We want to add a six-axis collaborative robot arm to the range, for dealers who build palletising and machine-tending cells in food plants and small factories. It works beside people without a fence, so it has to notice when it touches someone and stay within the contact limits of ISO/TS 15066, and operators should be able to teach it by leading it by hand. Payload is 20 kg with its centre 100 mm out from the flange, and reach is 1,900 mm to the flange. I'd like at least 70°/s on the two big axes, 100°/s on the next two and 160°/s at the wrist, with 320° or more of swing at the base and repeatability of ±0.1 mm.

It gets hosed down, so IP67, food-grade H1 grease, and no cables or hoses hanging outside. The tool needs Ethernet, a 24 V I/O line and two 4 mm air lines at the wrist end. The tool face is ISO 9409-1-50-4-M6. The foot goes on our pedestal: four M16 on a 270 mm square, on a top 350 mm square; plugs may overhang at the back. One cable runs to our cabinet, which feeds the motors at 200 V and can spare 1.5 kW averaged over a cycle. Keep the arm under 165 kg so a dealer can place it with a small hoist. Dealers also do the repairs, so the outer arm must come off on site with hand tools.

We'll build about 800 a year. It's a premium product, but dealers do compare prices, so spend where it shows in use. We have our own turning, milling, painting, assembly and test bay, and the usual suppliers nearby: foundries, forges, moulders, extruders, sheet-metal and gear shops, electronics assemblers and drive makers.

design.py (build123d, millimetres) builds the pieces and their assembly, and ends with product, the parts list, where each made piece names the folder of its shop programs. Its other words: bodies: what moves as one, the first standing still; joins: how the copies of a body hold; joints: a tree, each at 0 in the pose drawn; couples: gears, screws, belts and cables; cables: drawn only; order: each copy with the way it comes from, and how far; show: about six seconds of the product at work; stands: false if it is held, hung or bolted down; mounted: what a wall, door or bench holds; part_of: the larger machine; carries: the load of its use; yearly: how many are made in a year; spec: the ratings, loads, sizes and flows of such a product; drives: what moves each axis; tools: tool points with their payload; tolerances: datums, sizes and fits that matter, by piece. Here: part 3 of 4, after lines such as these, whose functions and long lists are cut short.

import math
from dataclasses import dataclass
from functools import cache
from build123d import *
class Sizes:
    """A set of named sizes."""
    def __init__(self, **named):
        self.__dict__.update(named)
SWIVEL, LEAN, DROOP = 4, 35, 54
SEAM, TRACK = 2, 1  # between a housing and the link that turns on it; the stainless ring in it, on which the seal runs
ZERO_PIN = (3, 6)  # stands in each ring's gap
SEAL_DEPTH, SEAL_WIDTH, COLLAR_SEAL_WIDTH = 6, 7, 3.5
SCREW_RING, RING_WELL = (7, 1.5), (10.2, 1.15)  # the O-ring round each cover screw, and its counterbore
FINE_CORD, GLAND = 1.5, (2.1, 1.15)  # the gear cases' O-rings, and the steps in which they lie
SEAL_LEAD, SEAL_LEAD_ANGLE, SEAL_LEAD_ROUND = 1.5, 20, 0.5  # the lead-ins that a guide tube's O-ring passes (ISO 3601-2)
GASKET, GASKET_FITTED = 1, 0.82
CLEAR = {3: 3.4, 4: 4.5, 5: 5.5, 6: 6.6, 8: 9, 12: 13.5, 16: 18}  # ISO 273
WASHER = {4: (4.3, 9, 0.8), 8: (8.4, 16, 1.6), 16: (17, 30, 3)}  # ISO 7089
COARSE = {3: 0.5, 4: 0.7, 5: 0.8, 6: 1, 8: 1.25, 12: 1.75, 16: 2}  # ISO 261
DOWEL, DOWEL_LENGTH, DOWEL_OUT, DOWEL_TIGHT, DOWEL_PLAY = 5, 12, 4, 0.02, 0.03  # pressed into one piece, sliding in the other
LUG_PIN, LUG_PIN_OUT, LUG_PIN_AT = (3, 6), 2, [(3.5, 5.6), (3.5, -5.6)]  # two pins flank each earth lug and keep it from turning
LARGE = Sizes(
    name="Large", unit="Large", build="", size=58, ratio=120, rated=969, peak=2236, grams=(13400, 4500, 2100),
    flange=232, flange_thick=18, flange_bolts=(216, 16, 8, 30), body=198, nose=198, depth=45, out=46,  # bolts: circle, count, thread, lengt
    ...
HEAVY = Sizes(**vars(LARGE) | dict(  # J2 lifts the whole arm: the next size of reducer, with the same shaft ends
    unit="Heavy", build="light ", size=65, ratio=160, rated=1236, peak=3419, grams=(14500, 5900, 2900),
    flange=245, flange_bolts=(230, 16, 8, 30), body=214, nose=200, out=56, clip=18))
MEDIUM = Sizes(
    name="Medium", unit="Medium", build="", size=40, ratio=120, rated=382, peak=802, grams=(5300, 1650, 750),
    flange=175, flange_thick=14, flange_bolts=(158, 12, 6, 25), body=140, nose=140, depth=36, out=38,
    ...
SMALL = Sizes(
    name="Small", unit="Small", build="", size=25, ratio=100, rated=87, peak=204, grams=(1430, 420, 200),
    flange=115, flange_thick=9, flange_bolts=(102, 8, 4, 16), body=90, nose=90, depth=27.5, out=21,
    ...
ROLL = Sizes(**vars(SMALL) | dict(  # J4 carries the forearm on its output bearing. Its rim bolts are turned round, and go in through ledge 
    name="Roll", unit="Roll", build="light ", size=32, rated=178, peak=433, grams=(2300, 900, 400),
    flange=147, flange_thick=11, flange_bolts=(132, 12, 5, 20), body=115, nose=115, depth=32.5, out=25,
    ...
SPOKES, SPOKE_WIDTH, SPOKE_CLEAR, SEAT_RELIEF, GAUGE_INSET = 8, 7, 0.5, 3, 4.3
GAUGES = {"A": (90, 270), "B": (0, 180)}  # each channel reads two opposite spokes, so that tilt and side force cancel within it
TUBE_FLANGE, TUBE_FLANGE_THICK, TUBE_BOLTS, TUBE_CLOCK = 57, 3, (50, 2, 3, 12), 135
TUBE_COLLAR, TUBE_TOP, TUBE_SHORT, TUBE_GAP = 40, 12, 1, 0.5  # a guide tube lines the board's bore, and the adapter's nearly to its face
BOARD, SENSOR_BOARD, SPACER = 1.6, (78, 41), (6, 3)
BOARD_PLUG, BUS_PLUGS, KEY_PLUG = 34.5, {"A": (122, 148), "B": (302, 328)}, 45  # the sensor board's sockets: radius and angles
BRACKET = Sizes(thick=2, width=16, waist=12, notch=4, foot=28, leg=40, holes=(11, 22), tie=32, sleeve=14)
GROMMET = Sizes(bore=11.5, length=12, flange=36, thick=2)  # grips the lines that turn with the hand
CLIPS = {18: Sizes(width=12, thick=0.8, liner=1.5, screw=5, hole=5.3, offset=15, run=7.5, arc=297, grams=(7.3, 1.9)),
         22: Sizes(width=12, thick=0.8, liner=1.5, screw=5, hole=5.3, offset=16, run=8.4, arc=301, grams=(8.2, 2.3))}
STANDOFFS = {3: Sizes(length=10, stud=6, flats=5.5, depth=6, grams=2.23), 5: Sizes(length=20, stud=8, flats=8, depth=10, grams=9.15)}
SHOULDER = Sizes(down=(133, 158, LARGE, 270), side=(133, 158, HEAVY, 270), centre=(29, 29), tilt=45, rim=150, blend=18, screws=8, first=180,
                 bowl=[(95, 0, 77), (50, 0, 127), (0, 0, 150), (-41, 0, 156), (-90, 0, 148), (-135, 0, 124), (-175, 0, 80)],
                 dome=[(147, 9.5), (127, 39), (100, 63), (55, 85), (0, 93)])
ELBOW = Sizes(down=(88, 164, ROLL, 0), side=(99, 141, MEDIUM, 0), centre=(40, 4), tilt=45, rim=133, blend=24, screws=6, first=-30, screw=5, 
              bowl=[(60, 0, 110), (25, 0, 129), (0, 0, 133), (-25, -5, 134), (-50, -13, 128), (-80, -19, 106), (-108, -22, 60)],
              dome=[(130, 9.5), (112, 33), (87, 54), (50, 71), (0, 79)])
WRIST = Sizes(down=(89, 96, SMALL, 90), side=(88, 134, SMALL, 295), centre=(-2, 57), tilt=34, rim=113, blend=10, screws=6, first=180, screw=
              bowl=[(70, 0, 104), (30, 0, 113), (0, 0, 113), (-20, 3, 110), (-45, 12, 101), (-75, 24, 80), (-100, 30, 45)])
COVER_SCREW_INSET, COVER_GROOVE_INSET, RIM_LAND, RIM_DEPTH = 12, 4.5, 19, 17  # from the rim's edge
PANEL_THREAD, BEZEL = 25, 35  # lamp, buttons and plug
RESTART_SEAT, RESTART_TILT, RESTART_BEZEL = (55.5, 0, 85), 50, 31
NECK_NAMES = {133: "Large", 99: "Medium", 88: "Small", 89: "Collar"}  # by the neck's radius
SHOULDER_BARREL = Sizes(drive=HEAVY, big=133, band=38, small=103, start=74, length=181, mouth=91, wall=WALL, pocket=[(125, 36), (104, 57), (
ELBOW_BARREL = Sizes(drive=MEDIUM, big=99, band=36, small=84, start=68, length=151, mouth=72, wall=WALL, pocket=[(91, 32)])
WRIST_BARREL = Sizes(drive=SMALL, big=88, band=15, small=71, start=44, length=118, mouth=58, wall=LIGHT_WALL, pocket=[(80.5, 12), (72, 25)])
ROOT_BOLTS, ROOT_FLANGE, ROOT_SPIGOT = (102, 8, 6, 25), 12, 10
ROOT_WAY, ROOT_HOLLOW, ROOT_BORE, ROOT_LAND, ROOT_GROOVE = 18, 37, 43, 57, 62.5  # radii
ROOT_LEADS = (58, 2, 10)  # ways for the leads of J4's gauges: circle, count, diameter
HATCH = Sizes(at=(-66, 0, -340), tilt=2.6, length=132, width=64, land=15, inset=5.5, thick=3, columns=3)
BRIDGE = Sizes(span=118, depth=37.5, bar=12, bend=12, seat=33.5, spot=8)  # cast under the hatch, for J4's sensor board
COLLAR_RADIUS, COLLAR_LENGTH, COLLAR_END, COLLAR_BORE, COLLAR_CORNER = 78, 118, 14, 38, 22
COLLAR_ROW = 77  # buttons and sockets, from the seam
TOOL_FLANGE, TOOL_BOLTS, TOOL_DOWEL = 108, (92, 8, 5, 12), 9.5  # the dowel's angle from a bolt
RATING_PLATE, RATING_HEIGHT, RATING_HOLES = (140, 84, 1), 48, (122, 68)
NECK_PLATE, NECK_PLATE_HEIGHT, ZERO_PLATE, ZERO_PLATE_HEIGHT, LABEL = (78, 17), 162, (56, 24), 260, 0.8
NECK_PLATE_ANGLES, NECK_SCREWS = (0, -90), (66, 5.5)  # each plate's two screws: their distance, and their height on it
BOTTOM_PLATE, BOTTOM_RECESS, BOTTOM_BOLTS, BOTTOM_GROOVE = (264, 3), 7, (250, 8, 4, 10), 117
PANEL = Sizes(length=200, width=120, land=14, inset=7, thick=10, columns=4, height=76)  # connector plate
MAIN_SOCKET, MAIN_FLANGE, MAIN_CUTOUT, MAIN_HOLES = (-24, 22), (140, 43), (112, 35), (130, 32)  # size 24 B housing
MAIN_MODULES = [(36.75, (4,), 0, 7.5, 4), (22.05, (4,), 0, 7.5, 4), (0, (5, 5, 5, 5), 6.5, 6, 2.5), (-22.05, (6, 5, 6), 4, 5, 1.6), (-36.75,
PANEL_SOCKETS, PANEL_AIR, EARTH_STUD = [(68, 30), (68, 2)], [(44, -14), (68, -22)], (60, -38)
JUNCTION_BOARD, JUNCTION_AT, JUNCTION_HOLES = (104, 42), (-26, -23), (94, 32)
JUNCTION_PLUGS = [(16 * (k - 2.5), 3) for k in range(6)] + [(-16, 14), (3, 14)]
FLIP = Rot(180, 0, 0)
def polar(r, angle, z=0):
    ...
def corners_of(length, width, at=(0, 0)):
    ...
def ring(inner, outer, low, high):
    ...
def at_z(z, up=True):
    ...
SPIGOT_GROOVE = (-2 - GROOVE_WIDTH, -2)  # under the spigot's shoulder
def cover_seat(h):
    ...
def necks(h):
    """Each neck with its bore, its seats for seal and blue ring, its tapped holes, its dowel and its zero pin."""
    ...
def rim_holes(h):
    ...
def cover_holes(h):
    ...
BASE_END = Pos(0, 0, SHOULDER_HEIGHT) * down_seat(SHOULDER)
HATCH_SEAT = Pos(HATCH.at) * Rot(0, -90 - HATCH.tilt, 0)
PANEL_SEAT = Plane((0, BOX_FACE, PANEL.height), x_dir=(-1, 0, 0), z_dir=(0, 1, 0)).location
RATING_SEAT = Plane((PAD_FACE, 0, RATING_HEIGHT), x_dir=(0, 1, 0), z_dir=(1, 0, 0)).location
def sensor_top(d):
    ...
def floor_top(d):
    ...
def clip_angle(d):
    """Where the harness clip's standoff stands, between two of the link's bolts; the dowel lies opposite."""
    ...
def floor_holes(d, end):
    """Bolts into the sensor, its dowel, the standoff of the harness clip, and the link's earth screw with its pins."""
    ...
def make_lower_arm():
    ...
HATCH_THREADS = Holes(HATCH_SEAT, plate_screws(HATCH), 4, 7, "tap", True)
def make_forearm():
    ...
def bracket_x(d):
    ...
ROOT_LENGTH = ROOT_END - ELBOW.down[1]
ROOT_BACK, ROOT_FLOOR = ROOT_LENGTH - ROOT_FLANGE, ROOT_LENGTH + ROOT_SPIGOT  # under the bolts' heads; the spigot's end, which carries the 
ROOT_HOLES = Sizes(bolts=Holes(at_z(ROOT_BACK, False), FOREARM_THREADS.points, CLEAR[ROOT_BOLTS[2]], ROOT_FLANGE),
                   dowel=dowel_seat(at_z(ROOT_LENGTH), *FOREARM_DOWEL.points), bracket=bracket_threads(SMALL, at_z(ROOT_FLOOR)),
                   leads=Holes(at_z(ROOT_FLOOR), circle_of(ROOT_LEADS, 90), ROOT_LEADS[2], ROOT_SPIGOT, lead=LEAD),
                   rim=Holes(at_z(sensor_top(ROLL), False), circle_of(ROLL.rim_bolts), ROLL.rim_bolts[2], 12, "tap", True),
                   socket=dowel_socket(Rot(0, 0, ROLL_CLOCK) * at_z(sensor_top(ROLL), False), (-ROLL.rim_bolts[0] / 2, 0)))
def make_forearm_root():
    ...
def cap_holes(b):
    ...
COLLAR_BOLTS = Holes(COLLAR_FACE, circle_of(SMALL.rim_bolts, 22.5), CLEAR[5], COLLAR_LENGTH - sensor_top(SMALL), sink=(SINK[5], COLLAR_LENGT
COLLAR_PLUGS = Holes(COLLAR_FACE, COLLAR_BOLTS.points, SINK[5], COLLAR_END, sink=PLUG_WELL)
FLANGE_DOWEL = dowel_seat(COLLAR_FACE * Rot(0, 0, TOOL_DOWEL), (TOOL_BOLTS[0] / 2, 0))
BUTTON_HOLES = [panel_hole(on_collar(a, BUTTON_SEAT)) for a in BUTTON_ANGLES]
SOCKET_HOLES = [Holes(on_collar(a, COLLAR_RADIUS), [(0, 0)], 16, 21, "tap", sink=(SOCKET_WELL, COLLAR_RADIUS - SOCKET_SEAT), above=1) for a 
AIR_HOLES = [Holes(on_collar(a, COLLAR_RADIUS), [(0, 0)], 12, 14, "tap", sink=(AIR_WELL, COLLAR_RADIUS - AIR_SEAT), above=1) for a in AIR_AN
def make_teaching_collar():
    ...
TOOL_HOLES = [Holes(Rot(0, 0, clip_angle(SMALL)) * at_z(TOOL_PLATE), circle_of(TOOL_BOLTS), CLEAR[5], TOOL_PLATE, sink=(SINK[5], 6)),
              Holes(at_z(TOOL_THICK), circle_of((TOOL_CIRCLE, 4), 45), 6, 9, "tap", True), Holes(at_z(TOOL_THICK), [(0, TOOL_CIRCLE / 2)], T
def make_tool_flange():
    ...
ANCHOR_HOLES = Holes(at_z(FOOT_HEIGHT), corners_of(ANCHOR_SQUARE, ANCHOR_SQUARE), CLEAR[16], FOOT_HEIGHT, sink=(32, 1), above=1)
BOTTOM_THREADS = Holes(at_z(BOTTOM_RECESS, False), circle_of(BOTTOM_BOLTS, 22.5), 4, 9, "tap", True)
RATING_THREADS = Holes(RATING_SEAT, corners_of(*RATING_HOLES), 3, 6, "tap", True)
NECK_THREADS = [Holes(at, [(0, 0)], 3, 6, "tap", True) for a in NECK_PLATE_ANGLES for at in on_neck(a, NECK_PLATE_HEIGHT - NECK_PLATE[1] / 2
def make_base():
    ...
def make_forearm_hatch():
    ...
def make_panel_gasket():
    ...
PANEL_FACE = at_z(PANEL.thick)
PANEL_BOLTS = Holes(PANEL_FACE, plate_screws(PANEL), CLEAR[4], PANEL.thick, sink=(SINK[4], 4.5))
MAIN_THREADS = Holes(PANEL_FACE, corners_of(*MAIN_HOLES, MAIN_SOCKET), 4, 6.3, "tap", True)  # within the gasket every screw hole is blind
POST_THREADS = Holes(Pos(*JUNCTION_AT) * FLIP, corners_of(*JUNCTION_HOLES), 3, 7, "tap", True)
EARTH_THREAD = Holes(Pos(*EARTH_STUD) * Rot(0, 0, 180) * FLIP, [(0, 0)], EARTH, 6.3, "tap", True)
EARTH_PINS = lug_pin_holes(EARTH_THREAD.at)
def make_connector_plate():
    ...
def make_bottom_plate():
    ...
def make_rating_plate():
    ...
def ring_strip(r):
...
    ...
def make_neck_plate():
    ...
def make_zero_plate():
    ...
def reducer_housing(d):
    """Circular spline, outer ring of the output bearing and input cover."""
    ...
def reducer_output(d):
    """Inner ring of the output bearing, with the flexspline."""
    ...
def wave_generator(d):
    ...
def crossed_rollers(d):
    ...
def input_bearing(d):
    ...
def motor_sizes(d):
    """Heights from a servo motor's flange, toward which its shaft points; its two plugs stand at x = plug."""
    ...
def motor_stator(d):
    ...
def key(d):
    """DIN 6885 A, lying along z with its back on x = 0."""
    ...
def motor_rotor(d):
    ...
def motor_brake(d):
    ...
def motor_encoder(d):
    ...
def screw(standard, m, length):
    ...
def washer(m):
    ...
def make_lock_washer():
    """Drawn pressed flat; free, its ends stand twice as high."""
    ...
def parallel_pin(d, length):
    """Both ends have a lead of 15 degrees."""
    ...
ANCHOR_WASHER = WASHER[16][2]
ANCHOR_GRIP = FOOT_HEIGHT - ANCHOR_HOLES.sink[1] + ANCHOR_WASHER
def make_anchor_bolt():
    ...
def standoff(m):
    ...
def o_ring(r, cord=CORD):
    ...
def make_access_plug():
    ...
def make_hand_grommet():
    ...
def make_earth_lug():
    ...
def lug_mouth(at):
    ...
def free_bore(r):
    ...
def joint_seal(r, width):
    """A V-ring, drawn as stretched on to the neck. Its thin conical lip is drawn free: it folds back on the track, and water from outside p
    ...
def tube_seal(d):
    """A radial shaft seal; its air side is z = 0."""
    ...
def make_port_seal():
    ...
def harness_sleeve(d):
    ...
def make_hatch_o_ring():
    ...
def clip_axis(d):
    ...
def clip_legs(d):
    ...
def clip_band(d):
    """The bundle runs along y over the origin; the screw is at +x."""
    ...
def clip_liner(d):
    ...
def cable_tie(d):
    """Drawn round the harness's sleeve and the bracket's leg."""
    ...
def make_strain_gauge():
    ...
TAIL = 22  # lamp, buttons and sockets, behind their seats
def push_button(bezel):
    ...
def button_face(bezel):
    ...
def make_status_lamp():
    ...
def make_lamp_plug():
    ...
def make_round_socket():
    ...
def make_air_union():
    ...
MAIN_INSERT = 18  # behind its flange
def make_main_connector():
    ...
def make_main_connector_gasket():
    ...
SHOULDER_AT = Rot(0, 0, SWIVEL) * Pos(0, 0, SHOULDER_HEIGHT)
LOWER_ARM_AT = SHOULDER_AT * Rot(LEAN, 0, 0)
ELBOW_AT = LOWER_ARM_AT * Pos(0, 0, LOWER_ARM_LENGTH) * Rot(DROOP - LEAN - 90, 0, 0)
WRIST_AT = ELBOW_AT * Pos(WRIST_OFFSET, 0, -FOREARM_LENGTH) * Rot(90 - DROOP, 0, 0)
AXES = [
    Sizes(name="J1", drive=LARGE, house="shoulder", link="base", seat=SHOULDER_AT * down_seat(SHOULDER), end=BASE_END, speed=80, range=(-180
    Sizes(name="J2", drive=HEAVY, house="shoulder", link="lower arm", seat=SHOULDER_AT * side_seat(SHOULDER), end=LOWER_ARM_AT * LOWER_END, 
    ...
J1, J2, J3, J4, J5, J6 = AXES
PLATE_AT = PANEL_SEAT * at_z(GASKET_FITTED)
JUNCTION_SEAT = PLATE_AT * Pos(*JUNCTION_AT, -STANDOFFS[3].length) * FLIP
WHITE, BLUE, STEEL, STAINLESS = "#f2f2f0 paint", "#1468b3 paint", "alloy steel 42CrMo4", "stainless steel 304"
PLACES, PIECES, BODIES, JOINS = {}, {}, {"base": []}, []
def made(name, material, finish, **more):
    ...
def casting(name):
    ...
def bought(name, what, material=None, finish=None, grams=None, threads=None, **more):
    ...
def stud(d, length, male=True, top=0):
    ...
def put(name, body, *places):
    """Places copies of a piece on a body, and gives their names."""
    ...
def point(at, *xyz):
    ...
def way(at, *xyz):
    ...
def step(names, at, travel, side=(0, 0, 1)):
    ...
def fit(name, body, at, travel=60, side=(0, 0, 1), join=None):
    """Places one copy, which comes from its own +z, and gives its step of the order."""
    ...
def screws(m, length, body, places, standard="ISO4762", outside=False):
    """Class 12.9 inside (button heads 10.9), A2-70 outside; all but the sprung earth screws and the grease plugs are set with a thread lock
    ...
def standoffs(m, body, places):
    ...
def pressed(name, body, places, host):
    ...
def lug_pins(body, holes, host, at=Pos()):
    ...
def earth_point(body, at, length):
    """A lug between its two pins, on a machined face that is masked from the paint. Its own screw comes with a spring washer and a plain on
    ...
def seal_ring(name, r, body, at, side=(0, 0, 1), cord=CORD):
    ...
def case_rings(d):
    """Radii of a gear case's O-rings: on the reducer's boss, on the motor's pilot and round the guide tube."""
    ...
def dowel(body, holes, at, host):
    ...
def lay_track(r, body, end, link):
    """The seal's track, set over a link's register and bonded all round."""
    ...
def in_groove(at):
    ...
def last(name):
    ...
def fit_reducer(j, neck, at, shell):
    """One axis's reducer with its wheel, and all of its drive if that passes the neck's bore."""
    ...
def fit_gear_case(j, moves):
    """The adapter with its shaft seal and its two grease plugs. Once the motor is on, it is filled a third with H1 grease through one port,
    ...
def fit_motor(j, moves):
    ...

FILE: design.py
def fit_sensor(j):
    """Torque sensor, guide tube and board on the output. Sealant in the hub's pilot closes the gear case's far end; the faces that carry the torque are degreased and dry.
    The sensor comes as a tested unit. On the bench its dowel is pressed in, with the rim on an anvil; then the gauges are bonded to the bare, abraded spokes, cured in the oven
    (two hours at 120 C, which 7075-T6 bears), trimmed for zero drift from 0 to 70 C, potted, and calibrated on a torque rig."""
    d, hub = j.drive, j.sensor * at_z(j.drive.out)
    top, (bolts, _, _, rim_dowel, *pins) = j.sensor * at_z(sensor_top(d)), sensor_holes(d)
    j.gauges = {a: top * Rot(0, 0, a) * Pos(d.sensor[1] - GAUGE_INSET, 0) for pair in GAUGES.values() for a in pair}
    metal = (STEEL, "blackened steel") if j.house == "shoulder" else ("aluminium 7075-T6", "aluminium")  # the sensors that J2 lifts are light
    sensor = put(made(f"{d.name} torque sensor", *metal), j.link, hub)
    gauge = bought("Strain gauge", "foil strain gauge, full shear bridge, 1 kOhm, balanced, potted", "polyimide", "#c8781e plastic", 0.012)
    bench = [{"put": sensor}, dowel(j.link, rim_dowel, hub, *sensor), *[fit(gauge, j.link, at, 20, join=(*sensor, "glue")) for at in j.gauges.values()]]
    steps = [{"group": j.name + " sensor", "steps": bench}, step([f"@{j.name} sensor"], hub, 30)]
    for holes in pins:  # driven through the hub once it sits in its pilot; the spokes feel nothing of that
        pin = bought("Drive pin", "hardened dowel pin {} m6 x {}, steel, ISO 8734".format(*d.output_pins[2:]), "hardened steel, 60 HRC", "ground steel", 9.5)
        steps.append(pressed(pin, j.link, [hub * p for p in holes.places(-holes.depth - d.output_pins[3] / 2)], *sensor))
    steps += [screws(*d.output_bolts[2:], j.link, [hub * p for p in bolts.places()]),
              seal_ring(f"{d.name} tube O-ring", case_rings(d).tube, j.link, top * at_z(-SEAL_LEAD - GLAND[0] / 2), cord=FINE_CORD),
              fit(made(f"{d.unit} guide tube", "acetal (POM)", "white plastic"), j.link, top, 180)]
    if j is J4:  # its board lies under the forearm's hatch
        return steps + [screws(TUBE_BOLTS[2], 8, j.link, [top * p for p in TUBE_HOLES.places()])]
    return steps + fit_board(j, top * TUBE_HOLES.at)


def fit_board(j, seat, **way_in):
    """A sensor board on two spacers. The screws' heads bear on the pads of the screen, and bond it to the link."""
    j.board = seat * at_z(SPACER[1])
    spacers = put(bought("Board spacer", "round spacer M3 x 3, bore 3.2, outside 6, nylon", "PA6", "white plastic", 0.1), j.link, *[seat * Pos(*p) for p in TUBE_HOLES.points])
    board = put(made("Sensor board", "FR4", "green"), j.link, j.board)
    return [step(spacers, seat, 40), {"put": board, **way_in} if way_in else step(board, seat, 20),
            screws(*TUBE_BOLTS[2:], j.link, [j.board * Pos(*p, BOARD) for p in TUBE_HOLES.points])]


def clamp_harness(d, body, face):
    """A bracket on a face round the cable way, and the tie that draws the harness to it in a slit rubber sleeve."""
    bracket, at = face * Pos(bracket_x(d), 0), face * at_z(BRACKET.tie)
    steps = [fit(made("Harness bracket", STAINLESS, "stainless steel"), body, bracket, 30), screws(3, 8, body, [bracket * Pos(x, 0, BRACKET.thick) for x in BRACKET.holes])]
    sleeve = put(bought(f"{d.name} harness sleeve", "slit rubber sleeve {} x {} x {}".format(*d.sleeve, BRACKET.sleeve), "rubber NBR", "black rubber", round(0.2 * d.sleeve[1])), body, at)
    tie = put(bought(f"{d.name} cable tie", "cable tie 3.6 x 150, nylon", "PA6", "black plastic", 0.6), body, at)
    JOINS.extend([*tie, other, "tie"] for other in (last("Harness bracket"), *sleeve))
    return steps + [step(sleeve, at, 20), {"put": tie, "in_place": "tied"}]


def build_housing(name, h, at, first, second):
    """A housing with its two drives, rings and seals, built on the bench."""
    body = name.lower()
    shell = put(casting(name + " housing"), body, at)
    steps, (down, side) = [{"put": shell}], necks(h)
    for n in (down, side):
        seat, size = at * n.seat, NECK_NAMES[n.r]
        for pin in n.pins:  # the joint's zero mark, on which the ring's ends close
            steps += [fit(made(f"{size} joint ring", "aluminium 5052-H32", BLUE), body, seat * Pos(0, 0, -n.seal - n.band) * Rot(0, 0, n.zero + 180 - ring_strip(n.r)[3] / 2), join=(*shell, "glue")),
                      fit(bought("Zero pin", "ISO2338 {}x{}".format(*ZERO_PIN), STAINLESS, "stainless steel"), body, at * pin.places(-pin.depth)[0], 10, join=(*shell, "press"))]
        seal = bought(f"{size} joint seal" if n.band else "Collar seal", f"V-ring axial lip seal, FKM, H1 greased, free bore {free_bore(n.r)}, fitted {2 * (n.r - SEAL_DEPTH)} x {2 * n.r} x {n.seal + SEAM - TRACK:g}",
                      "rubber FKM", "black rubber", round(0.04 * n.r * n.seal))
        steps.append(fit(seal, body, seat, join=(*shell, "press")))  # it is stretched on and grips by its own tension
    if h is ELBOW:  # the forearm is bolted on from inside the empty housing; then the gear cases, which are wider than the bores, go in under the cover
        # In service only the cover comes off: two of the ways stay free, and J4 is turned by 60 degrees at a time to bring each pair of bolts under them.
        out = (180, 0, -180)
        steps += [*fit_reducer(J4, down, at, *shell), *fit_sensor(J4), *fit_forearm(), *fit_gear_case(J4, [(0, 0, -100), out]),
                  *fit_reducer(J3, side, at, *shell), *fit_gear_case(J3, [(0, 0, -260)]), *fit_motor(J3, [(0, 0, -260)]), *fit_motor(J4, [(0, 0, -36), out]), *fit_sensor(J3)]
    else:
        for j, n in zip((first, second), (down, side) if h is SHOULDER else (side, down)):
            steps += fit_reducer(j, n, at, *shell)
        steps += fit_sensor(first) + fit_sensor(second)
    if h is WRIST:
        face = second.seat * at_z(-second.drive.motor_face, False)
        steps += [fit(made("Motor guard", "acetal (POM)", "white plastic"), body, face, 120), screws(3, 6, body, [face * p for p in GUARD_HOLES.places()], "ISO7380")]
    return {"group": body, "steps": steps + clamp_harness(first.drive, body, first.seat * at_z(-first.drive.motor_face, False))}


def bolt_link(j):
    """A link's bolts into the sensor, its earth lug and its harness clip."""
    d, c = j.drive, CLIPS[j.drive.clip]
    bolts, _, post, *earth = (holes.places() for holes in floor_holes(d, j.end))
    m, steps = d.rim_bolts[2], []
    if j.house == "shoulder":  # hard washers let the casting bear these bolts' full preload
        steps.append(step(put(bought(f"Hard washer M{m}", f"ISO7089 M{m}", "hardened steel, 300 HV", "zinc steel"), j.link, *bolts), bolts[0], 40))
        bolts = [p * at_z(WASHER[m][2]) for p in bolts]
    steps += [screws(*d.rim_bolts[2:], j.link, bolts), standoffs(c.screw, j.link, post)]
    for places in earth[:1]:
        j.lug = places[0]
        steps += earth_point(j.link, j.lug, 12)
    top = post[0] * at_z(STANDOFFS[c.screw].length)
    at, what = top * Rot(0, 0, 90 - clip_angle(d)) * Pos(-c.offset, 0), f"P-clip {d.clip} mm, band {c.width} wide, rubber-lined steel, M{c.screw}"
    clip = [*put(bought(f"Harness clip {d.clip}", what, "zinc steel", "zinc steel", c.grams[0], flexible=True), j.link, at),  # its band is sprung open round the bundle
            *put(bought(f"Clip liner {d.clip}", what, "rubber", "black rubber", c.grams[1], flexible=True), j.link, at)]
    return steps + [step(clip, at, 20), screws(c.screw, 10, j.link, [top * at_z(clip_legs(d))], "ISO7380")]


def close_barrel(name, b, j):
    at = j.end * at_z(b.length)
    return [*fit_spigot(casting(name + " cap"), b.mouth, j.link, at), screws(4, 10, j.link, [at * p for p in cap_holes(b).places()], outside=True)]


def fit_spigot(name, r, body, at):
    """A cap or flange with the O-ring on its spigot."""
    steps = [{"put": put(name, body, at)}, seal_ring(name + " O-ring", spigot_ring(r), body, at * at_z(sum(SPIGOT_GROOVE) / 2), (0, 0, -1))]
    return [{"group": name, "steps": steps}, step([f"@{name}"], at, 30)]


def spigot_ring(r):
    return r - 0.75


def button(name, what, finish, face, body, at):
    names = put(bought(name, what, "stainless steel", finish, 30, stud(PANEL_THREAD, 12)), body, at) + put(bought(name + " face", what, "stainless steel", face, 4), body, at)
    return step(names, at, 40)


def close_housing(name, h, at):
    body, seat = name.lower(), at * cover_seat(h)
    fittings = [seat * holes.places()[0] for holes in cover_holes(h)[1:]]
    rings = put(bought("Screw O-ring", "ORING {}x{}".format(*SCREW_RING), "rubber NBR"), body, *[at * p for p in rim_holes(h).places(RING_WELL[1] / 2)])
    steps = [seal_ring(name + " cover O-ring", h.rim - COVER_GROOVE_INSET, body, in_groove(seat)), step(rings, seat, 30), fit(casting(name + " cover"), body, seat, 120),
             screws(h.screw, 14, body, [seat * p for p in cover_holes(h)[0].places()], outside=True)]
    if h is ELBOW:
        steps.append(fit(bought("Lamp plug", "blanking plug M25 x 1.5 with O-ring, IP68", "PA6", "dark grey plastic", 6, stud(PANEL_THREAD, 9)), body, fittings[0], 30))
    if h is WRIST:
        steps += [fit(bought("Status lamp", "LED signal lamp 24 V 20 mA, green, M25 x 1.5 with O-ring, IP67", "PC", "#2fd67a plastic", 25, stud(PANEL_THREAD, 12)), body, fittings[0], 40),
                  button("Restart button", "panel push button 25 mm, momentary, flush, 24 V 2 A, with O-ring, IP67, stainless", "stainless steel", "light grey plastic", body, fittings[1])]
    return steps


ROUND_SOCKET = bought("Round socket", "circular connector M12, 8 pins, panel, M16 x 1.5 with O-ring, IP67, 30 V, 2 A", "brass", "nickel", 22, stud(16, 12))
ANCHOR_BOLT = bought("Anchor bolt", "socket head anchor screw M16, class 12.9, drawn down to the pedestal's face", "alloy steel", "blackened steel", 75,
                     [{**stud(16, ANCHOR_GRIP)[0], "pitch": COARSE[16]}], hosted=True)
AIR_UNION = bought("Air union", "push-in bulkhead union for 4 mm tube, M12 x 1 with O-ring, 10 bar", "brass", "nickel", 14, stud(12, 12))


def label(name, size, height, angle, body, at, join=None):
    place = at * Pos(0, 0, height - size[1] / 2) * Rot(0, 0, angle - label_strip(size)[3] / 2)
    return fit(made(name, "aluminium 5052-H32", "dark grey paint"), body, place, 30, tuple(polar(1, label_strip(size)[3] / 2)), join)

def close_base():
    face, main = PLATE_AT * PANEL_FACE, "rectangular bulkhead connector 24 B with gasket, modular: 8 contacts 40 A and 20 of 16 A at 500 V, 17 of 10 A, 25 of 4 A, IP67"
    seat = face * Pos(*MAIN_SOCKET, GASKET_FITTED)
    panel = [{"put": put(made("Connector plate", "aluminium 5052-H32", WHITE), "base", PLATE_AT)}, lug_pins("base", EARTH_PINS, "Connector plate-1", PLATE_AT),
             step(put(bought("Main connector", main, "aluminium", "grey paint", 260), "base", seat) + put(bought("Main connector gasket", main, "rubber NBR", "black rubber", 2.4), "base", seat), seat, 60),
             screws(4, 10, "base", [PLATE_AT * p for p in MAIN_THREADS.places(GASKET_FITTED + 4)], outside=True),
             step(put(ROUND_SOCKET, "base", *[face * Pos(*p) for p in PANEL_SOCKETS]), face, 40),
             step(put(AIR_UNION, "base", *[face * Pos(*p) for p in PANEL_AIR]), face, 40),
             *earth_point("base", PLATE_AT * EARTH_THREAD.at, 8),
             standoffs(3, "base", [PLATE_AT * p for p in POST_THREADS.places()]),
             fit(made("Junction board", "FR4", "green"), "base", JUNCTION_SEAT, 20),
             screws(3, 6, "base", [JUNCTION_SEAT * Pos(*p, BOARD) for p in corners_of(*JUNCTION_HOLES)], "ISO7380")]
    return [{"group": "panel", "steps": panel},
            fit(made("Panel gasket", "rubber NBR", "black rubber"), "base", PANEL_SEAT, 20), step(["@panel"], PANEL_SEAT, 50),
            screws(4, 12, "base", [PLATE_AT * p for p in PANEL_BOLTS.places()], outside=True),
            seal_ring("Bottom O-ring", BOTTOM_GROOVE, "base", in_groove(BOTTOM_THREADS.at)),
            fit(made("Bottom plate", "aluminium 5052-H32", "aluminium"), "base", BOTTOM_THREADS.at, 20),
            screws(*BOTTOM_BOLTS[2:], "base", BOTTOM_THREADS.places(BOTTOM_PLATE[1]), "ISO7380", outside=True),
            fit(made("Rating plate", STAINLESS, "stainless steel"), "base", RATING_SEAT, 20),
            screws(3, 6, "base", RATING_THREADS.places(RATING_PLATE[2]), "ISO7380", outside=True),
            *[label("Neck plate", NECK_PLATE, NECK_PLATE_HEIGHT, a, "base", Pos()) for a in NECK_PLATE_ANGLES],
            *[screws(3, 6, "base", holes.places(LABEL), "ISO7380", outside=True) for holes in NECK_THREADS],
            label("Zero plate", ZERO_PLATE, ZERO_PLATE_HEIGHT, -SWIVEL, "shoulder", Rot(0, 0, SWIVEL), ("Shoulder housing-1", "glue"))]


def fit_forearm():
    """The root is bolted to the forearm on the bench, from its open end; the two then go on J4's sensor as one."""
    at, root = J4.end, put(made("Forearm root", "aluminium 6061-T6", WHITE), "forearm", J4.end)
    steps = [{"put": root}, lay_track(ELBOW.down[0], "forearm", at, *root), dowel("forearm", ROOT_HOLES.dowel, at, *root), *clamp_harness(SMALL, "forearm", at * at_z(ROOT_FLOOR)),
             seal_ring("Root O-ring", ROOT_GROOVE, "forearm", in_groove(at * at_z(ROOT_LENGTH))), fit(casting("Forearm"), "forearm", ELBOW_AT, 60, (0, 0, -1)),
             screws(*ROOT_BOLTS[2:], "forearm", [at * p for p in ROOT_HOLES.bolts.places()]) | {"travel": 110},
             lug_pins("forearm", floor_holes(SMALL, J5.end)[-1], "Forearm-1"), lay_track(WRIST.side[0], "forearm", J5.end, "Forearm-1")]
    return [{"group": "forearm", "steps": steps}, step(["@forearm"], at, 70),
            screws(*ROLL.rim_bolts[2:], "forearm", [at * p for p in ROOT_HOLES.rim.places(ROLL.sensor[3] - SENSOR_RELIEF)]) | {"travel": 200}]


def close_hatch():
    """Once the harness is in, J4's board slides aslant through the window and is laid flat on its bridge, with its screws and bus sockets under the opening."""
    hatch, tilt = ELBOW_AT * HATCH_SEAT, 45
    turn = {"at": list(point(hatch, 0, -3, -67)), "axis": way(hatch, 1, 0, 0), "angle": tilt}
    return [*fit_board(J4, hatch * at_z(-BRIDGE.seat) * Rot(0, 0, -TUBE_CLOCK), turn=turn, path=[way(hatch * Rot(tilt, 0, 0), 0, 110, 0)]),
            fit(bought("Hatch O-ring", "O-ring, bore 87, cord 2, laid in an oblong groove", "rubber NBR", "black rubber", 1.1), "forearm", in_groove(hatch), 20),
            fit(made("Forearm hatch", "aluminium 5052-H32", WHITE), "forearm", hatch, 20),
            screws(4, 8, "forearm", [ELBOW_AT * p for p in HATCH_THREADS.places(HATCH.thick)], "ISO7380", outside=True)]


def build_lower_arm():
    arm = put(casting("Lower arm"), "lower arm", LOWER_ARM_AT)
    return {"group": "lower arm", "steps": [{"put": arm}, lug_pins("lower arm", floor_holes(HEAVY, J2.end)[-1], *arm),
                                            lay_track(SHOULDER.side[0], "lower arm", J2.end, *arm), lay_track(ELBOW.side[0], "lower arm", J3.end, *arm)]}


def fit_hand():
    at, face = J6.end, J6.end * at_z(COLLAR_LENGTH)
    grommet = bought("Hand grommet", "slit cable bush with flange, for a 24 bore, grips 11.5 to 13", "rubber NBR", "black rubber", 5)
    plug = bought("Access plug", "flanged blanking plug for a 9.5 hole", "rubber NBR", "black rubber", 0.7)
    collar = put(casting("Teaching collar"), "hand", at)
    return [fit(grommet, "hand", at * at_z(sensor_top(SMALL) + TUBE_TOP), 20, join=(last("Small guide tube"), "press")),
            {"group": "collar", "steps": [{"put": collar}, lay_track(WRIST.down[0], "hand", at, *collar), dowel("hand", FLANGE_DOWEL, at, *collar)]}, step(["@collar"], at, 60),
            screws(*SMALL.rim_bolts[2:], "hand", [at * p for p in COLLAR_BOLTS.places()]) | {"travel": 120},
            *[button("Teach button", "panel push button 25 mm, momentary, flush, 24 V 2 A, with O-ring, IP67, black", "black plastic", "#77828c plastic", "hand", at * h.places()[0]) for h in BUTTON_HOLES],
            *[fit(ROUND_SOCKET, "hand", at * h.places()[0], 50) for h in SOCKET_HOLES], *[fit(AIR_UNION, "hand", at * h.places()[0], 50) for h in AIR_HOLES],
            step(put(plug, "hand", *[at * p for p in COLLAR_PLUGS.places()]), face, 20), *fit_spigot(made("Tool flange", STAINLESS, "blackened steel"), COLLAR_BORE, "hand", face),
            screws(*TOOL_BOLTS[2:], "hand", [face * p for p in TOOL_HOLES[0].places()], outside=True)]


def anchors():
    """The finished robot is set on its pedestal; washers and bolts come in from the corners."""
    return [{"put": put(name, "base", place), "path": [[0, 0, 50], [place.position.X, place.position.Y, 0]]}
            for name, lift in ((bought("Anchor washer", "ISO7089 M16"), 0), (ANCHOR_BOLT, ANCHOR_WASHER)) for place in ANCHOR_HOLES.places(lift)]


ORDER = [{"put": put(casting("Base"), "base", Pos())}, lug_pins("base", floor_holes(LARGE, BASE_END)[-1], "Base-1"), lay_track(SHOULDER.down[0], "base", BASE_END, "Base-1"),
         build_housing("Shoulder", SHOULDER, SHOULDER_AT, J1, J2), step(["@shoulder"], Pos(), 120), *bolt_link(J1),
         build_lower_arm(), step(["@lower arm"], LOWER_ARM_AT, 120, (-1, 0, 0)), *bolt_link(J2),
         build_housing("Elbow", ELBOW, ELBOW_AT, J3, J4), step(["@elbow"], ELBOW_AT, 100, (1, 0, 0)), *bolt_link(J3),
         build_housing("Wrist", WRIST, WRIST_AT, J5, J6), step(["@wrist"], WRIST_AT, 80, (1, 0, 0)), *bolt_link(J5), *fit_hand(),
         *close_barrel("Shoulder", SHOULDER_BARREL, J2), *close_barrel("Elbow", ELBOW_BARREL, J3), *close_barrel("Wrist", WRIST_BARREL, J5), *close_hatch(),
         *close_housing("Shoulder", SHOULDER, SHOULDER_AT), *close_housing("Elbow", ELBOW, ELBOW_AT), *close_housing("Wrist", WRIST, WRIST_AT), *close_base(), *anchors()]

# ======== Harness
# Its lines have no jackets, which could not twist so far: each is a loose lay of fine-stranded ETFE cores (2.1 across at 1.5 mm2, 1.6 at 0.75, 1.3 at 0.5) or of
# screened pairs (2 across at most), greased with H1 grease where it passes a joint. Each is drawn as one round line, and has no step of its own in the order
# They are fed through the guide tubes with bare crimp contacts, which then snap into their plugs, and fill two fifths of a tube's bore at most.
# The bundle is 23 across at J1, 19 at J2 and J3, 16 at J4 and J5 and 12 at J6. It is clamped at mid travel, with 10 mm of slack at each joint, in rubber 0.5 to 1 under that size:
# by P-clips in base and lower arm, a tie in the middle of each housing, a tie under the forearm's hatch and the hand's grommet. The clip at J5 is wide, and only guides it.
# Free to twist are 295 mm at J1, 375 at J2, 250 at J3, 325 at J4, 545 at J5 and, with a loop under the wrist cover, 425 at J6: 680 degrees a metre at most,
# which shears a screened pair by 1.2%, less than 180 degrees a metre does a 10 mm cable.
# A service loop lies in the base, ahead of its clip: the connector plate draws 120 mm out of its window with every line plugged in, and the encoders' cell is then changed by hand.
SERVICE_LOOP = Sizes(start=(-95, 40), turn=117, height=45, radius=30)
# Each line: its diameter, and its place across the bundle in the base, the lower arm, the forearm and the hand.
LANES = {"power 1": (7, (7.9, 1.1)), "power 2": (7, (0.5, 8)), "encoder 1": (3.5, (2.8, -9.3)), "encoder 2": (3.5, (-9.7, 0.2)), "earth 1": (3, (-12.2, -4)),
         "earth 2": (3, (-1.1, -4.3), (-3, -7.6)), "power 3": (5.5, (-2, -8.5), (1.2, -6.9)), "power 4": (4.5, (-2.7, 3.2), (-2.7, 2)), "encoder 3": (3.5, (7, -4.2), (7.1, -3.5)),
         "encoder 4": (3.5, (-8.1, 3.5), (-5.8, 5.4)), "power 5": (4.5, (3.4, -2.4), (5.8, 0.2), (5.6, -1.3)), "power 6": (4.5, (-5.7, -0.2), (-7.2, 1.7), (-5.6, 1.4)),
         "encoder 5": (3.5, (1.7, -6), (3.3, -2.9), (0.7, -6.2)), "encoder 6": (3.5, (-8.4, -3.1), (-7.6, -2.2), (-5.7, -2.6)),
         "earth 5": (3, (5.3, -7), (5.3, -6.2), (4.2, -4.9)), "lamp": (3, (7.9, 6.1), (7.1, 3.7), (6, 2.5)), "restart": (3, (5, 5.2), (4.9, 5.6), (4.3, 4.9)),
         "ethernet": (5, (2, 2.2), (1.9, 2.9), (1.6, 1.9), (3.3, 1)), "tool": (5, (-5.5, 7), (-1.8, 6.8), (-2.4, 4.9), (-2.5, 2.5)),
         "air 1": (4, (-1.4, -0.9), (-0.1, -1.3), (1.6, -2.6), (2.1, -3.3)), "air 2": (4, (-6.2, -6.3), (-5.6, -5.3), (-2.9, -5.2), (-1.9, -3.5)),
         "sensor A": (3, (-4, -3.5), (-3.5, -2), (-2.5, -1.2), (-4.4, -1.1)), "sensor B": (3, (5.6, 8.2), (2.2, 6.9), (1.5, 6.1), (1.1, 4.4))}
JACKETS = {"power": "orange rubber", "sensor": "grey rubber", "air": "blue plastic", "earth": "green-yellow plastic"}


def rounded_path(corners):
    """Stations (body, point, direction) along corners (body, point, radius): the two ends, and start, middle and end of each bend."""
    legs = [(b[1] - a[1]).normalized() for a, b in zip(corners, corners[1:])]
    stations = [(*corners[0][:2], legs[0])]
    for (body, p, radius), a, b in zip(corners[1:], legs, legs[1:]):
        half = math.radians(a.get_angle(b)) / 2
        reach, middle = radius * math.tan(half), p + (b - a) * (radius * math.tan(half / 2) / (2 * math.cos(half)))
        stations += [(body, p - a * reach, a), (body, middle, (a + b).normalized()), (body, p + b * reach, b)] if reach > 2 else [(body, p, (a + b).normalized())]
    return stations + [(*corners[-1][:2], legs[-1])]


def clip_height(j):
    return floor_top(j.drive) + STANDOFFS[CLIPS[j.drive.clip].screw].length + clip_axis(j.drive)


def in_link(j, along=0):
    return j.link, point(j.end, along, 0, clip_height(j)), 1500 if along else j.drive.sweep


def service_loop():
    s, (x, y) = SERVICE_LOOP, SERVICE_LOOP.start
    return [("base", Vector(p), s.radius) for p in ((x, y, s.height), (x, 0, s.height), (s.turn, 0, s.height), in_link(J1, s.turn)[1])]


TRUNK = rounded_path([*service_loop(), in_link(J1), ("shoulder", SHOULDER_AT.position, LARGE.sweep), in_link(J2), in_link(J2, 160), in_link(J3, 140), in_link(J3),
                      ("elbow", ELBOW_AT.position, MEDIUM.sweep), ("forearm", point(J4.end, 0, 0, 220), 1500), in_link(J5, 100), in_link(J5), ("wrist", point(WRIST_AT, -SMALL.sweep, 0, 0), 0)])
FORKS = {"base": 4, "shoulder": 13, "lower arm": 18, "elbow": 28, "forearm": 33, "wrist": 40}  # the stations at which lines leave the bundle
HOPS = [(9, 18), (21, 22), (25, 30), (33, 34), (37, 40)]  # those between which the sensors' lines lie in it, from one board to the next
LOOP = Sizes(reach=58, top=82, aside=-10.3, lines={"sensor A": -10.5, "air 2": -7, "tool": -2.5, "sensor B": 1.5, "air 1": 5, "ethernet": 9.5})  # J6's lines come down side by side


def lane(name):
    """The stations of one line, side by side with the others from base to wrist; past each fork the bundle closes up."""
    places = [Vector(p) for p in LANES[name][1:]]
    stations, across, before = [], Vector(0, 0, -1), TRUNK[0][2]
    for k, (body, p, along) in enumerate(TRUNK):
        old, new = (places[min(sum(k > FORKS[fork] + late for fork in ("shoulder", "elbow")), len(places) - 1)] for late in (1, 0))
        a, b, _ = (old + new) / 2
        across -= (before + along) * (across.dot(along) / (1 + before.dot(along)))
        stations.append((body, p + across * a + along.cross(across) * b, along))
        before = along
    return stations


def lead(body, d, *points):
    return rounded_path([(body, p, 3.2 * d) for p in points])


def cable(kind, d, stations):
    return {"d": d, "finish": JACKETS.get(kind.split()[0], "black rubber"), "through": [[body, [round(v, 2) for v in p], [round(v, 4) for v in along]] for body, p, along in stations]}


def seen_from(at, p):
    return (at.inverse() * Pos(p)).position


def onward(name, stations, tail, link=None):
    """A line's stations in the bundle, round the loop and through the grommet if it goes to the hand, and along its tail."""
    d = LANES[name][0]
    if name in LOOP.lines and stations[-1][0] == "wrist":
        q, x, (a, b), grommet = seen_from(WRIST_AT, stations[-1][1]), LOOP.lines[name], LANES[name][-1], sensor_top(SMALL) + TUBE_TOP
        corners = [q, (LOOP.reach - q.Z, q.Y, q.Z), (LOOP.reach - q.Z, q.Y, LOOP.top - q.Z), (x, LOOP.aside, LOOP.top - q.Z), (x, LOOP.aside, -10), (a, b, -32), (a, b, -40)]
        stations = stations + lead("wrist", d, *[point(WRIST_AT, *c) for c in corners])[1:]
        stations += lead("hand", d, *[point(J6.end, a, -b, grommet + z) for z in (-GROMMET.length, GROMMET.thick)])
    body, end, along = stations[-1]
    return stations + lead(link or body, d, end, *tail(end, along))[1:]


def line(name, socket, fork, tail):
    """One line from its socket in the base along the bundle to a fork; tail gives the corners from there to its plug."""
    d, stations = LANES[name][0], lane(name)[:FORKS[fork] + 1]
    _, start, first = stations[0]
    head = lead("base", d, socket.position, point(socket, 0, 0, 3.3 * d), start - first * 3.3 * d, start)
    return cable(name, d, head[:-1] + onward(name, stations, tail))


def to_motor(j, kind, d):
    m, y = motor_sizes(j.drive), centres(j.drive) - 4
    z = getattr(m, kind) - j.drive.motor_face

    def tail(p, along):
        q = seen_from(j.seat, p)
        if j in AXES[::2]:  # the bundle has come through this drive
            corners = [(q.X, q.Y, z), (m.plug, q.Y, z)]
        elif abs(z - q.Z) > 6.5 * d:
            corners = [(m.plug, q.Y, q.Z), (m.plug, q.Y, z)]
        else:
            corners = [(m.plug - 34, q.Y, q.Z), (m.plug, q.Y, z)]
        return [point(j.seat, *c) for c in (*corners, (m.plug, y, z))]
    return tail


def board_plug(j, angle):
    return j.board * Rot(0, 0, angle) * Pos(BOARD_PLUG, 0, BOARD)


def to_board(j, angle, crossing):
    """From the bundle to a socket of a sensor board. A line that has crossed the joint first passes the link's clamp, and turns back."""
    plug = seen_from(j.end, board_plug(j, angle).position)
    side = math.copysign(1, plug.Y)

    def tail(p, along):
        q = seen_from(j.end, p)
        if j is J6:
            corners = [(q.X, q.Y, plug.Z + 20), (plug.X, plug.Y, plug.Z + 20)]
        elif j is J4:  # past the tie, up beside the bridge and through the board's bore
            spot = polar(1, angle - TUBE_CLOCK)
            riser = seen_from(j.end, point(j.board * Rot(0, 0, TUBE_CLOCK), math.copysign(11, spot.X), math.copysign(10, spot.Y), BOARD + 16))
            corners = [(q.X, q.Y, riser.Z + (-20 if crossing else 20)), (q.X, riser.Y, riser.Z), riser, seen_from(j.end, point(board_plug(j, angle), 0, 0, 16))]
        else:
            turn, y = j.drive.rim_bolts[0] / 2 + (18 if crossing else 24), side * (30 if crossing else 34)
            corners = [(turn, q.Y, q.Z), (turn, y, q.Z), (plug.X, y, q.Z), (plug.X, plug.Y, plug.Z + 11)]
        return [point(j.end, *c) for c in (*corners, plug)]
    return tail


def sensor_bus(channel, socket):
    """One channel's supply, data and screen, from the main connector to J1's board and on from board to board. A wire link in the last outlet puts that board's 120 ohms across the pair."""
    name, (inlet, outlet) = "sensor " + channel, BUS_PLUGS[channel]
    d, stations = LANES[name][0], lane(name)
    cables = [line(name, socket, "base", to_board(J1, inlet, True))]
    for j, following, (first, end) in zip(AXES, AXES[1:], HOPS):
        crossing, (_, start, along) = j in AXES[::2], stations[first]
        head = lead(j.link, d, *to_board(j, outlet, crossing)(start, along)[::-1], start)
        cables.append(cable(name, d, head[:-1] + onward(name, stations[first:end + 1], to_board(following, inlet, crossing), following.link)))
    link = [point(board_plug(J6, outlet), 0, y, z) for y, z in ((-1.25, 0), (-1.25, 4), (-5, 13), (5, 13), (1.25, 4), (1.25, 0))]
    return cables + [cable("link", 0.9, lead("hand", 0.9, *link))]


def gauge_lead(j, angle):
    """J4's are screened, and pass the root's floor by holes of their own."""
    gauge, plug = j.gauges[angle] * Pos(1.5, 0), board_plug(j, angle)
    between = [point(gauge, 3, 0, 19)]
    if j is J4:
        q = seen_from(j.end, gauge.position)
        between += [point(j.end, math.copysign(1.5, q.X), math.copysign(ROOT_LEADS[0] / 2, q.Y), z) for z in (ROOT_BACK - 6, ROOT_FLOOR + 12)]
        between += [point(plug, 8, 0, z) for z in (-10, 11.4)]
    return cable("sensor", 0.9, lead(j.link, 0.9, point(gauge, 0, 0, 0.4), *between, point(plug, 0, 0, 11.4), plug.position))


def to_fitting(at, *first):
    """To the back of a lamp, button, socket or union."""
    return lambda p, along: [p + along * first[0], *first[1:], point(at, 0, 0, -TAIL - 11), point(at, 0, 0, -TAIL)]


def to_lug(j):
    """A link's earth wire leaves the bundle at that link's own clamp, so that no twist reaches its lug."""
    mouth = lug_mouth(j.lug)
    front = seen_from(j.end, point(mouth, 0, 0, 11))

    def tail(p, along):
        q, turn = seen_from(j.end, p), j.drive.rim_bolts[0] / 2 + 30
        z = q.Z + 12 * (j is J5)
        corners = [(q.X - 20, q.Y, q.Z), (q.X - 80, q.Y, z), (q.X - 200, front.Y, z)] if j is J5 else [(turn, q.Y, z), (turn, front.Y, z)]
        return [*[point(j.end, *c) for c in (*corners, (front.X, front.Y, z), front)], mouth.position]
    return tail


def harness():
    def behind(x, y, depth):
        return PLATE_AT * Pos(x, y, PANEL.thick - depth) * FLIP

    def pin(module, x=0, y=0):
        return behind(MAIN_SOCKET[0] + MAIN_MODULES[module][0] + x, MAIN_SOCKET[1] + y, MAIN_INSERT - GASKET_FITTED)

    motors = [pin(0), pin(1), *[pin(2, x, y) for x, y in corners_of(13, 14)]]
    plugs = [JUNCTION_SEAT * Pos(x, y, BOARD) for x, y in JUNCTION_PLUGS]
    lamp, restart = (WRIST_AT * cover_seat(WRIST) * h.places()[0] for h in cover_holes(WRIST)[1:])
    cables = []
    for k, j in enumerate(AXES):
        cables += [line(f"{kind} {k + 1}", socket, j.house, to_motor(j, kind, LANES[f"{kind} {k + 1}"][0])) for kind, socket in (("power", motors[k]), ("encoder", plugs[k]))]
        cables += [gauge_lead(j, angle) for angle in j.gauges]
    cables += sensor_bus("A", pin(4, 0, 12)) + sensor_bus("B", pin(4, 0, 6))
    cables += [line("lamp", pin(3, 2), "wrist", to_fitting(lamp, 50, point(WRIST_AT, 23, 0, 120))), line("restart", pin(3, -2), "wrist", to_fitting(restart, 76))]
    for name, (x, y), holes in zip(("ethernet", "tool", "air 1", "air 2"), PANEL_SOCKETS + PANEL_AIR, SOCKET_HOLES + AIR_HOLES):
        cables.append(line(name, behind(x, y, TAIL), "wrist", to_fitting(J6.end * holes.places()[0], COLLAR_ROW - sensor_top(SMALL) - TUBE_TOP - GROMMET.thick)))
    for own, holes in zip((-1.5, -0.5, 1.5), BUTTON_HOLES):  # the teach buttons are read by J6's sensor board
        for side, contact in ((-3, 0.5), (3, own)):
            at, plug = J6.end * holes.places()[0] * Pos(0, side), board_plug(J6, KEY_PLUG) * Pos(0, 1.25 * contact)
            cables.append(cable("button", 1.2, lead("hand", 1.2, point(at, 0, 0, -TAIL), point(at, 0, 0, -TAIL - 12), point(plug, 0, 0, 16), plug.position)))
    for y, plug in zip((-4, -11), plugs[6:]):  # supply and data of the encoders
        cables.append(cable("encoder", 4, lead("base", 4, pin(4, 0, y).position, point(pin(4, 0, y), 0, 0, 22), point(plug, 0, 0, 24), plug.position)))
    terminal, mouth = pin(0, 13, 2), lug_mouth(PLATE_AT * EARTH_THREAD.at)  # two wires on each of the frame's earth terminals
    cables += [line(f"earth {j.name[1]}", socket, j.link, to_lug(j)) for j, socket in ((J1, pin(0, 13, -2)), (J2, pin(4, -13, -2)), (J5, pin(4, -13, 2)))]
    return cables + [cable("earth", 3, lead("base", 3, terminal.position, point(terminal, 0, 0, 36), point(mouth, -26, 0, 14), point(mouth, 0, 0, 14), mouth.position))]


def copies(name, shape):
    return [place * shape for place in PLACES[name]]


if __name__ == "__main__":
    assembly = Compound(children=[
        *copies("Base", make_base()),  # Base
        *copies("Shoulder housing", make_shoulder_housing()),  # Shoulder housing
        *copies("Large joint ring", make_large_joint_ring()),  # Large joint ring
        *copies("Large pinion", make_large_pinion()),  # Large pinion
        *copies("Large wheel", make_large_wheel()),  # Large wheel
        *copies("Large motor adapter", make_large_motor_adapter()),  # Large motor adapter
        *copies("Large torque sensor", make_large_torque_sensor()),  # Large torque sensor
        *copies("Large guide tube", make_large_guide_tube()),  # Large guide tube
        *copies("Sensor board", make_sensor_board()),  # Sensor board
        *copies("Harness bracket", make_harness_bracket()),  # Harness bracket
        *copies("Lower arm", make_lower_arm()),  # Lower arm
        *copies("Elbow housing", make_elbow_housing()),  # Elbow housing
        *copies("Small joint ring", make_small_joint_ring()),  # Small joint ring
        *copies("Medium joint ring", make_medium_joint_ring()),  # Medium joint ring
        *copies("Medium pinion", make_medium_pinion()),  # Medium pinion
        *copies("Medium wheel", make_medium_wheel()),  # Medium wheel
        *copies("Medium motor adapter", make_medium_motor_adapter()),  # Medium motor adapter
        *copies("Small pinion", make_small_pinion()),  # Small pinion
        *copies("Reducer mount", make_reducer_mount()),  # Reducer mount
        *copies("Small wheel", make_small_wheel()),  # Small wheel
        *copies("Small motor adapter", make_small_motor_adapter()),  # Small motor adapter
        *copies("Medium torque sensor", make_medium_torque_sensor()),  # Medium torque sensor
        *copies("Medium guide tube", make_medium_guide_tube()),  # Medium guide tube
        *copies("Small torque sensor", make_small_torque_sensor()),  # Small torque sensor
        *copies("Small guide tube", make_small_guide_tube()),  # Small guide tube
        *copies("Forearm root", make_forearm_root()),  # Forearm root
        *copies("Forearm", make_forearm()),  # Forearm
        *copies("Forearm hatch", make_forearm_hatch()),  # Forearm hatch
        *copies("Wrist housing", make_wrist_housing()),  # Wrist housing
        *copies("Teaching collar", make_teaching_collar()),  # Teaching collar
        *copies("Tool flange", make_tool_flange()),  # Tool flange
        *copies("Shoulder cap", make_shoulder_cap()),  # Shoulder cap
        *copies("Elbow cap", make_elbow_cap()),  # Elbow cap
        *copies("Wrist cap", make_wrist_cap()),  # Wrist cap
        *copies("Shoulder cover", make_shoulder_cover()),  # Shoulder cover
        *copies("Elbow cover", make_elbow_cover()),  # Elbow cover
        *copies("Wrist cover", make_wrist_cover()),  # Wrist cover
        *copies("Connector plate", make_connector_plate()),  # Connector plate
        *copies("Junction board", make_junction_board()),  # Junction board
        *copies("Panel gasket", make_panel_gasket()),  # Panel gasket
        *copies("Bottom plate", make_bottom_plate()),  # Bottom plate
        *copies("Rating plate", make_rating_plate()),  # Rating plate
        *copies("Neck plate", make_neck_plate()),  # Neck plate
        *copies("Zero plate", make_zero_plate()),  # Zero plate
        *copies("Heavy guide tube", make_heavy_guide_tube()),  # Heavy guide tube
        *copies("Roll wheel", make_roll_wheel()),  # Roll wheel
        *copies("Roll motor adapter", make_roll_motor_adapter()),  # Roll motor adapter
        *copies("Roll torque sensor", make_roll_torque_sensor()),  # Roll torque sensor
        *copies("Roll guide tube", make_roll_guide_tube()),  # Roll guide tube
        *copies("Large seal track", make_large_seal_track()),  # Large seal track
        *copies("Medium seal track", make_medium_seal_track()),  # Medium seal track
        *copies("Small seal track", make_small_seal_track()),  # Small seal track
        *copies("Collar seal track", make_collar_seal_track()),  # Collar seal track
        *copies("Motor guard", make_motor_guard()),  # Motor guard
        *copies("Large joint seal", joint_seal(SHOULDER.side[0], SEAL_WIDTH)),  # Large joint seal
        *copies("Large reducer housing", reducer_housing(LARGE)),  # Large reducer housing
        *copies("Large flexspline and output", reducer_output(LARGE)),  # Large flexspline and output
        *copies("Large wave generator", wave_generator(LARGE)),  # Large wave generator
        *copies("Large crossed rollers", crossed_rollers(LARGE)),  # Large crossed rollers
        *copies("Large input bearing", input_bearing(LARGE)),  # Large input bearing
        *copies("Large motor stator", motor_stator(LARGE)),  # Large motor stator
        *copies("Large motor rotor", motor_rotor(LARGE)),  # Large motor rotor
        *copies("Large motor brake", motor_brake(LARGE)),  # Large motor brake
        *copies("Large motor encoder", motor_encoder(LARGE)),  # Large motor encoder
        *copies("Large key", key(LARGE)),  # Large key
        *copies("Large end washer", ring(CLEAR[LARGE.end_screw[0]] / 2, LARGE.washer[0] / 2, 0, LARGE.washer[1])),  # Large end washer
        *copies("Strain gauge", make_strain_gauge()),  # Strain gauge
        *copies("Dowel", parallel_pin(DOWEL, DOWEL_LENGTH)),  # Dowel
        *copies("Drive pin", parallel_pin(*LARGE.output_pins[2:])),  # Drive pin
        *copies("Lug pin", parallel_pin(*LUG_PIN)),  # Lug pin
        *copies("Board spacer", ring(1.6, SPACER[0] / 2, 0, SPACER[1])),  # Board spacer
        *copies("Standoff M5", standoff(5)),  # Standoff M5
        *copies("Earth lug", make_earth_lug()),  # Earth lug
        *copies("Small joint seal", joint_seal(WRIST.side[0], SEAL_WIDTH)),  # Small joint seal
        *copies("Medium joint seal", joint_seal(ELBOW.side[0], SEAL_WIDTH)),  # Medium joint seal
        *copies("Medium reducer housing", reducer_housing(MEDIUM)),  # Medium reducer housing
        *copies("Medium flexspline and output", reducer_output(MEDIUM)),  # Medium flexspline and output
        *copies("Medium wave generator", wave_generator(MEDIUM)),  # Medium wave generator
        *copies("Medium crossed rollers", crossed_rollers(MEDIUM)),  # Medium crossed rollers
        *copies("Medium input bearing", input_bearing(MEDIUM)),  # Medium input bearing
        *copies("Medium motor stator", motor_stator(MEDIUM)),  # Medium motor stator
        *copies("Medium motor rotor", motor_rotor(MEDIUM)),  # Medium motor rotor
        *copies("Medium motor brake", motor_brake(MEDIUM)),  # Medium motor brake
        *copies("Medium motor encoder", motor_encoder(MEDIUM)),  # Medium motor encoder
        *copies("Medium key", key(MEDIUM)),  # Medium key
        *copies("Medium end washer", ring(CLEAR[MEDIUM.end_screw[0]] / 2, MEDIUM.washer[0] / 2, 0, MEDIUM.washer[1])),  # Medium end washer
        *copies("Small reducer housing", reducer_housing(SMALL)),  # Small reducer housing
        *copies("Small flexspline and output", reducer_output(SMALL)),  # Small flexspline and output
        *copies("Small wave generator", wave_generator(SMALL)),  # Small wave generator
        *copies("Small crossed rollers", crossed_rollers(SMALL)),  # Small crossed rollers
        *copies("Small input bearing", input_bearing(SMALL)),  # Small input bearing
        *copies("Small motor stator", motor_stator(ROLL)),  # Small motor stator
        *copies("Small motor rotor", motor_rotor(ROLL)),  # Small motor rotor
        *copies("Small motor brake", motor_brake(ROLL)),  # Small motor brake
        *copies("Small motor encoder", motor_encoder(ROLL)),  # Small motor encoder

        *copies("Small key", key(SMALL)),  # Small key
        *copies("Small end washer", ring(CLEAR[SMALL.end_screw[0]] / 2, SMALL.washer[0] / 2, 0, SMALL.washer[1])),  # Small end washer
        *copies("Harness clip 22", clip_band(SMALL)),  # Harness clip 22
        *copies("Clip liner 22", clip_liner(SMALL)),  # Clip liner 22
        *copies("Root O-ring", o_ring(ROOT_GROOVE)),  # Root O-ring
        *copies("Collar seal", joint_seal(WRIST.down[0], COLLAR_SEAL_WIDTH)),  # Collar seal
        *copies("Wrist motor stator", motor_stator(SMALL)),  # Wrist motor stator
        *copies("Wrist motor rotor", motor_rotor(SMALL)),  # Wrist motor rotor
        *copies("Wrist motor brake", motor_brake(SMALL)),  # Wrist motor brake
        *copies("Wrist motor encoder", motor_encoder(SMALL)),  # Wrist motor encoder
        *copies("Hand grommet", make_hand_grommet()),  # Hand grommet
        *copies("Teach button", push_button(BEZEL)),  # Teach button
        *copies("Teach button face", button_face(BEZEL)),  # Teach button face
        *copies("Round socket", make_round_socket()),  # Round socket
        *copies("Air union", make_air_union()),  # Air union
        *copies("Access plug", make_access_plug()),  # Access plug
        *copies("Tool flange O-ring", o_ring(spigot_ring(COLLAR_BORE))),  # Tool flange O-ring
        *copies("Shoulder cap O-ring", o_ring(spigot_ring(SHOULDER_BARREL.mouth))),  # Shoulder cap O-ring
        *copies("Elbow cap O-ring", o_ring(spigot_ring(ELBOW_BARREL.mouth))),  # Elbow cap O-ring
        *copies("Wrist cap O-ring", o_ring(spigot_ring(WRIST_BARREL.mouth))),  # Wrist cap O-ring
        *copies("Screw O-ring", o_ring(sum(SCREW_RING) / 2, SCREW_RING[1])),  # Screw O-ring
        *copies("Shoulder cover O-ring", o_ring(SHOULDER.rim - COVER_GROOVE_INSET)),  # Shoulder cover O-ring
        *copies("Elbow cover O-ring", o_ring(ELBOW.rim - COVER_GROOVE_INSET)),  # Elbow cover O-ring
        *copies("Lamp plug", make_lamp_plug()),  # Lamp plug
        *copies("Wrist cover O-ring", o_ring(WRIST.rim - COVER_GROOVE_INSET)),  # Wrist cover O-ring
        *copies("Status lamp", make_status_lamp()),  # Status lamp
        *copies("Restart button", push_button(RESTART_BEZEL)),  # Restart button
        *copies("Restart button face", button_face(RESTART_BEZEL)),  # Restart button face
        *copies("Main connector", make_main_connector()),  # Main connector
        *copies("Main connector gasket", make_main_connector_gasket()),  # Main connector gasket
        *copies("Standoff M3", standoff(3)),  # Standoff M3
        *copies("Bottom O-ring", o_ring(BOTTOM_GROOVE)),  # Bottom O-ring
        *copies("Heavy reducer housing", reducer_housing(HEAVY)),  # Heavy reducer housing
        *copies("Heavy flexspline and output", reducer_output(HEAVY)),  # Heavy flexspline and output
        *copies("Heavy wave generator", wave_generator(HEAVY)),  # Heavy wave generator
        *copies("Heavy crossed rollers", crossed_rollers(HEAVY)),  # Heavy crossed rollers
        *copies("Heavy input bearing", input_bearing(HEAVY)),  # Heavy input bearing
        *copies("Roll reducer housing", reducer_housing(ROLL)),  # Roll reducer housing
        *copies("Roll flexspline and output", reducer_output(ROLL)),  # Roll flexspline and output
        *copies("Roll wave generator", wave_generator(ROLL)),  # Roll wave generator
        *copies("Roll crossed rollers", crossed_rollers(ROLL)),  # Roll crossed rollers
        *copies("Roll input bearing", input_bearing(ROLL)),  # Roll input bearing
        *copies("Large tube seal", tube_seal(LARGE)),  # Large tube seal
        *copies("Large case O-ring", o_ring(case_rings(LARGE).case, FINE_CORD)),  # Large case O-ring
        *copies("Large motor O-ring", o_ring(case_rings(LARGE).motor, FINE_CORD)),  # Large motor O-ring
        *copies("Large tube O-ring", o_ring(case_rings(LARGE).tube, FINE_CORD)),  # Large tube O-ring
        *copies("Large harness sleeve", harness_sleeve(LARGE)),  # Large harness sleeve
        *copies("Large cable tie", cable_tie(LARGE)),  # Large cable tie
        *copies("Medium tube seal", tube_seal(MEDIUM)),  # Medium tube seal
        *copies("Medium case O-ring", o_ring(case_rings(MEDIUM).case, FINE_CORD)),  # Medium case O-ring
        *copies("Medium motor O-ring", o_ring(case_rings(MEDIUM).motor, FINE_CORD)),  # Medium motor O-ring
        *copies("Medium tube O-ring", o_ring(case_rings(MEDIUM).tube, FINE_CORD)),  # Medium tube O-ring
        *copies("Medium harness sleeve", harness_sleeve(MEDIUM)),  # Medium harness sleeve
        *copies("Medium cable tie", cable_tie(MEDIUM)),  # Medium cable tie
        *copies("Roll tube seal", tube_seal(ROLL)),  # Roll tube seal
        *copies("Roll case O-ring", o_ring(case_rings(ROLL).case, FINE_CORD)),  # Roll case O-ring
        *copies("Roll tube O-ring", o_ring(case_rings(ROLL).tube, FINE_CORD)),  # Roll tube O-ring
        *copies("Small tube seal", tube_seal(SMALL)),  # Small tube seal
        *copies("Small case O-ring", o_ring(case_rings(SMALL).case, FINE_CORD)),  # Small case O-ring
        *copies("Small motor O-ring", o_ring(case_rings(SMALL).motor, FINE_CORD)),  # Small motor O-ring
        *copies("Small tube O-ring", o_ring(case_rings(SMALL).tube, FINE_CORD)),  # Small tube O-ring
        *copies("Small harness sleeve", harness_sleeve(SMALL)),  # Small harness sleeve
        *copies("Small cable tie", cable_tie(SMALL)),  # Small cable tie
        *copies("Harness clip 18", clip_band(MEDIUM)),  # Harness clip 18
        *copies("Clip liner 18", clip_liner(MEDIUM)),  # Clip liner 18
        *copies("Port seal", make_port_seal()),  # Port seal
        *copies("Hatch O-ring", make_hatch_o_ring()),  # Hatch O-ring
        *copies("Zero pin", ring(0, ZERO_PIN[0] / 2, 0, ZERO_PIN[1])),  # Zero pin
        *copies("Washer M4", washer(4)),  # Washer M4
        *copies("Lock washer M4", make_lock_washer()),  # Lock washer M4
        *copies("Hard washer M8", washer(8)),  # Hard washer M8
        *copies("Anchor washer", washer(16)),  # Anchor washer
        *copies("Anchor bolt", make_anchor_bolt()),  # Anchor bolt
        *copies("Button screw M8x16", screw("ISO7380", 8, 16)),  # Button screw M8x16
        *copies("Screw M8x30", screw("ISO4762", 8, 30)),  # Screw M8x30
        *copies("Screw M5x20", screw("ISO4762", 5, 20)),  # Screw M5x20
        *copies("Screw M6x40", screw("ISO4762", 6, 40)),  # Screw M6x40
        *copies("Screw M6x20", screw("ISO4762", 6, 20)),  # Screw M6x20
        *copies("Screw M12x40", screw("ISO4762", 12, 40)),  # Screw M12x40
        *copies("Screw M3x12", screw("ISO4762", 3, 12)),  # Screw M3x12
        *copies("Screw M3x8", screw("ISO4762", 3, 8)),  # Screw M3x8
        *copies("Screw M4x8", screw("ISO4762", 4, 8)),  # Screw M4x8
        *copies("Button screw M5x10", screw("ISO7380", 5, 10)),  # Button screw M5x10
        *copies("Button screw M6x12", screw("ISO7380", 6, 12)),  # Button screw M6x12
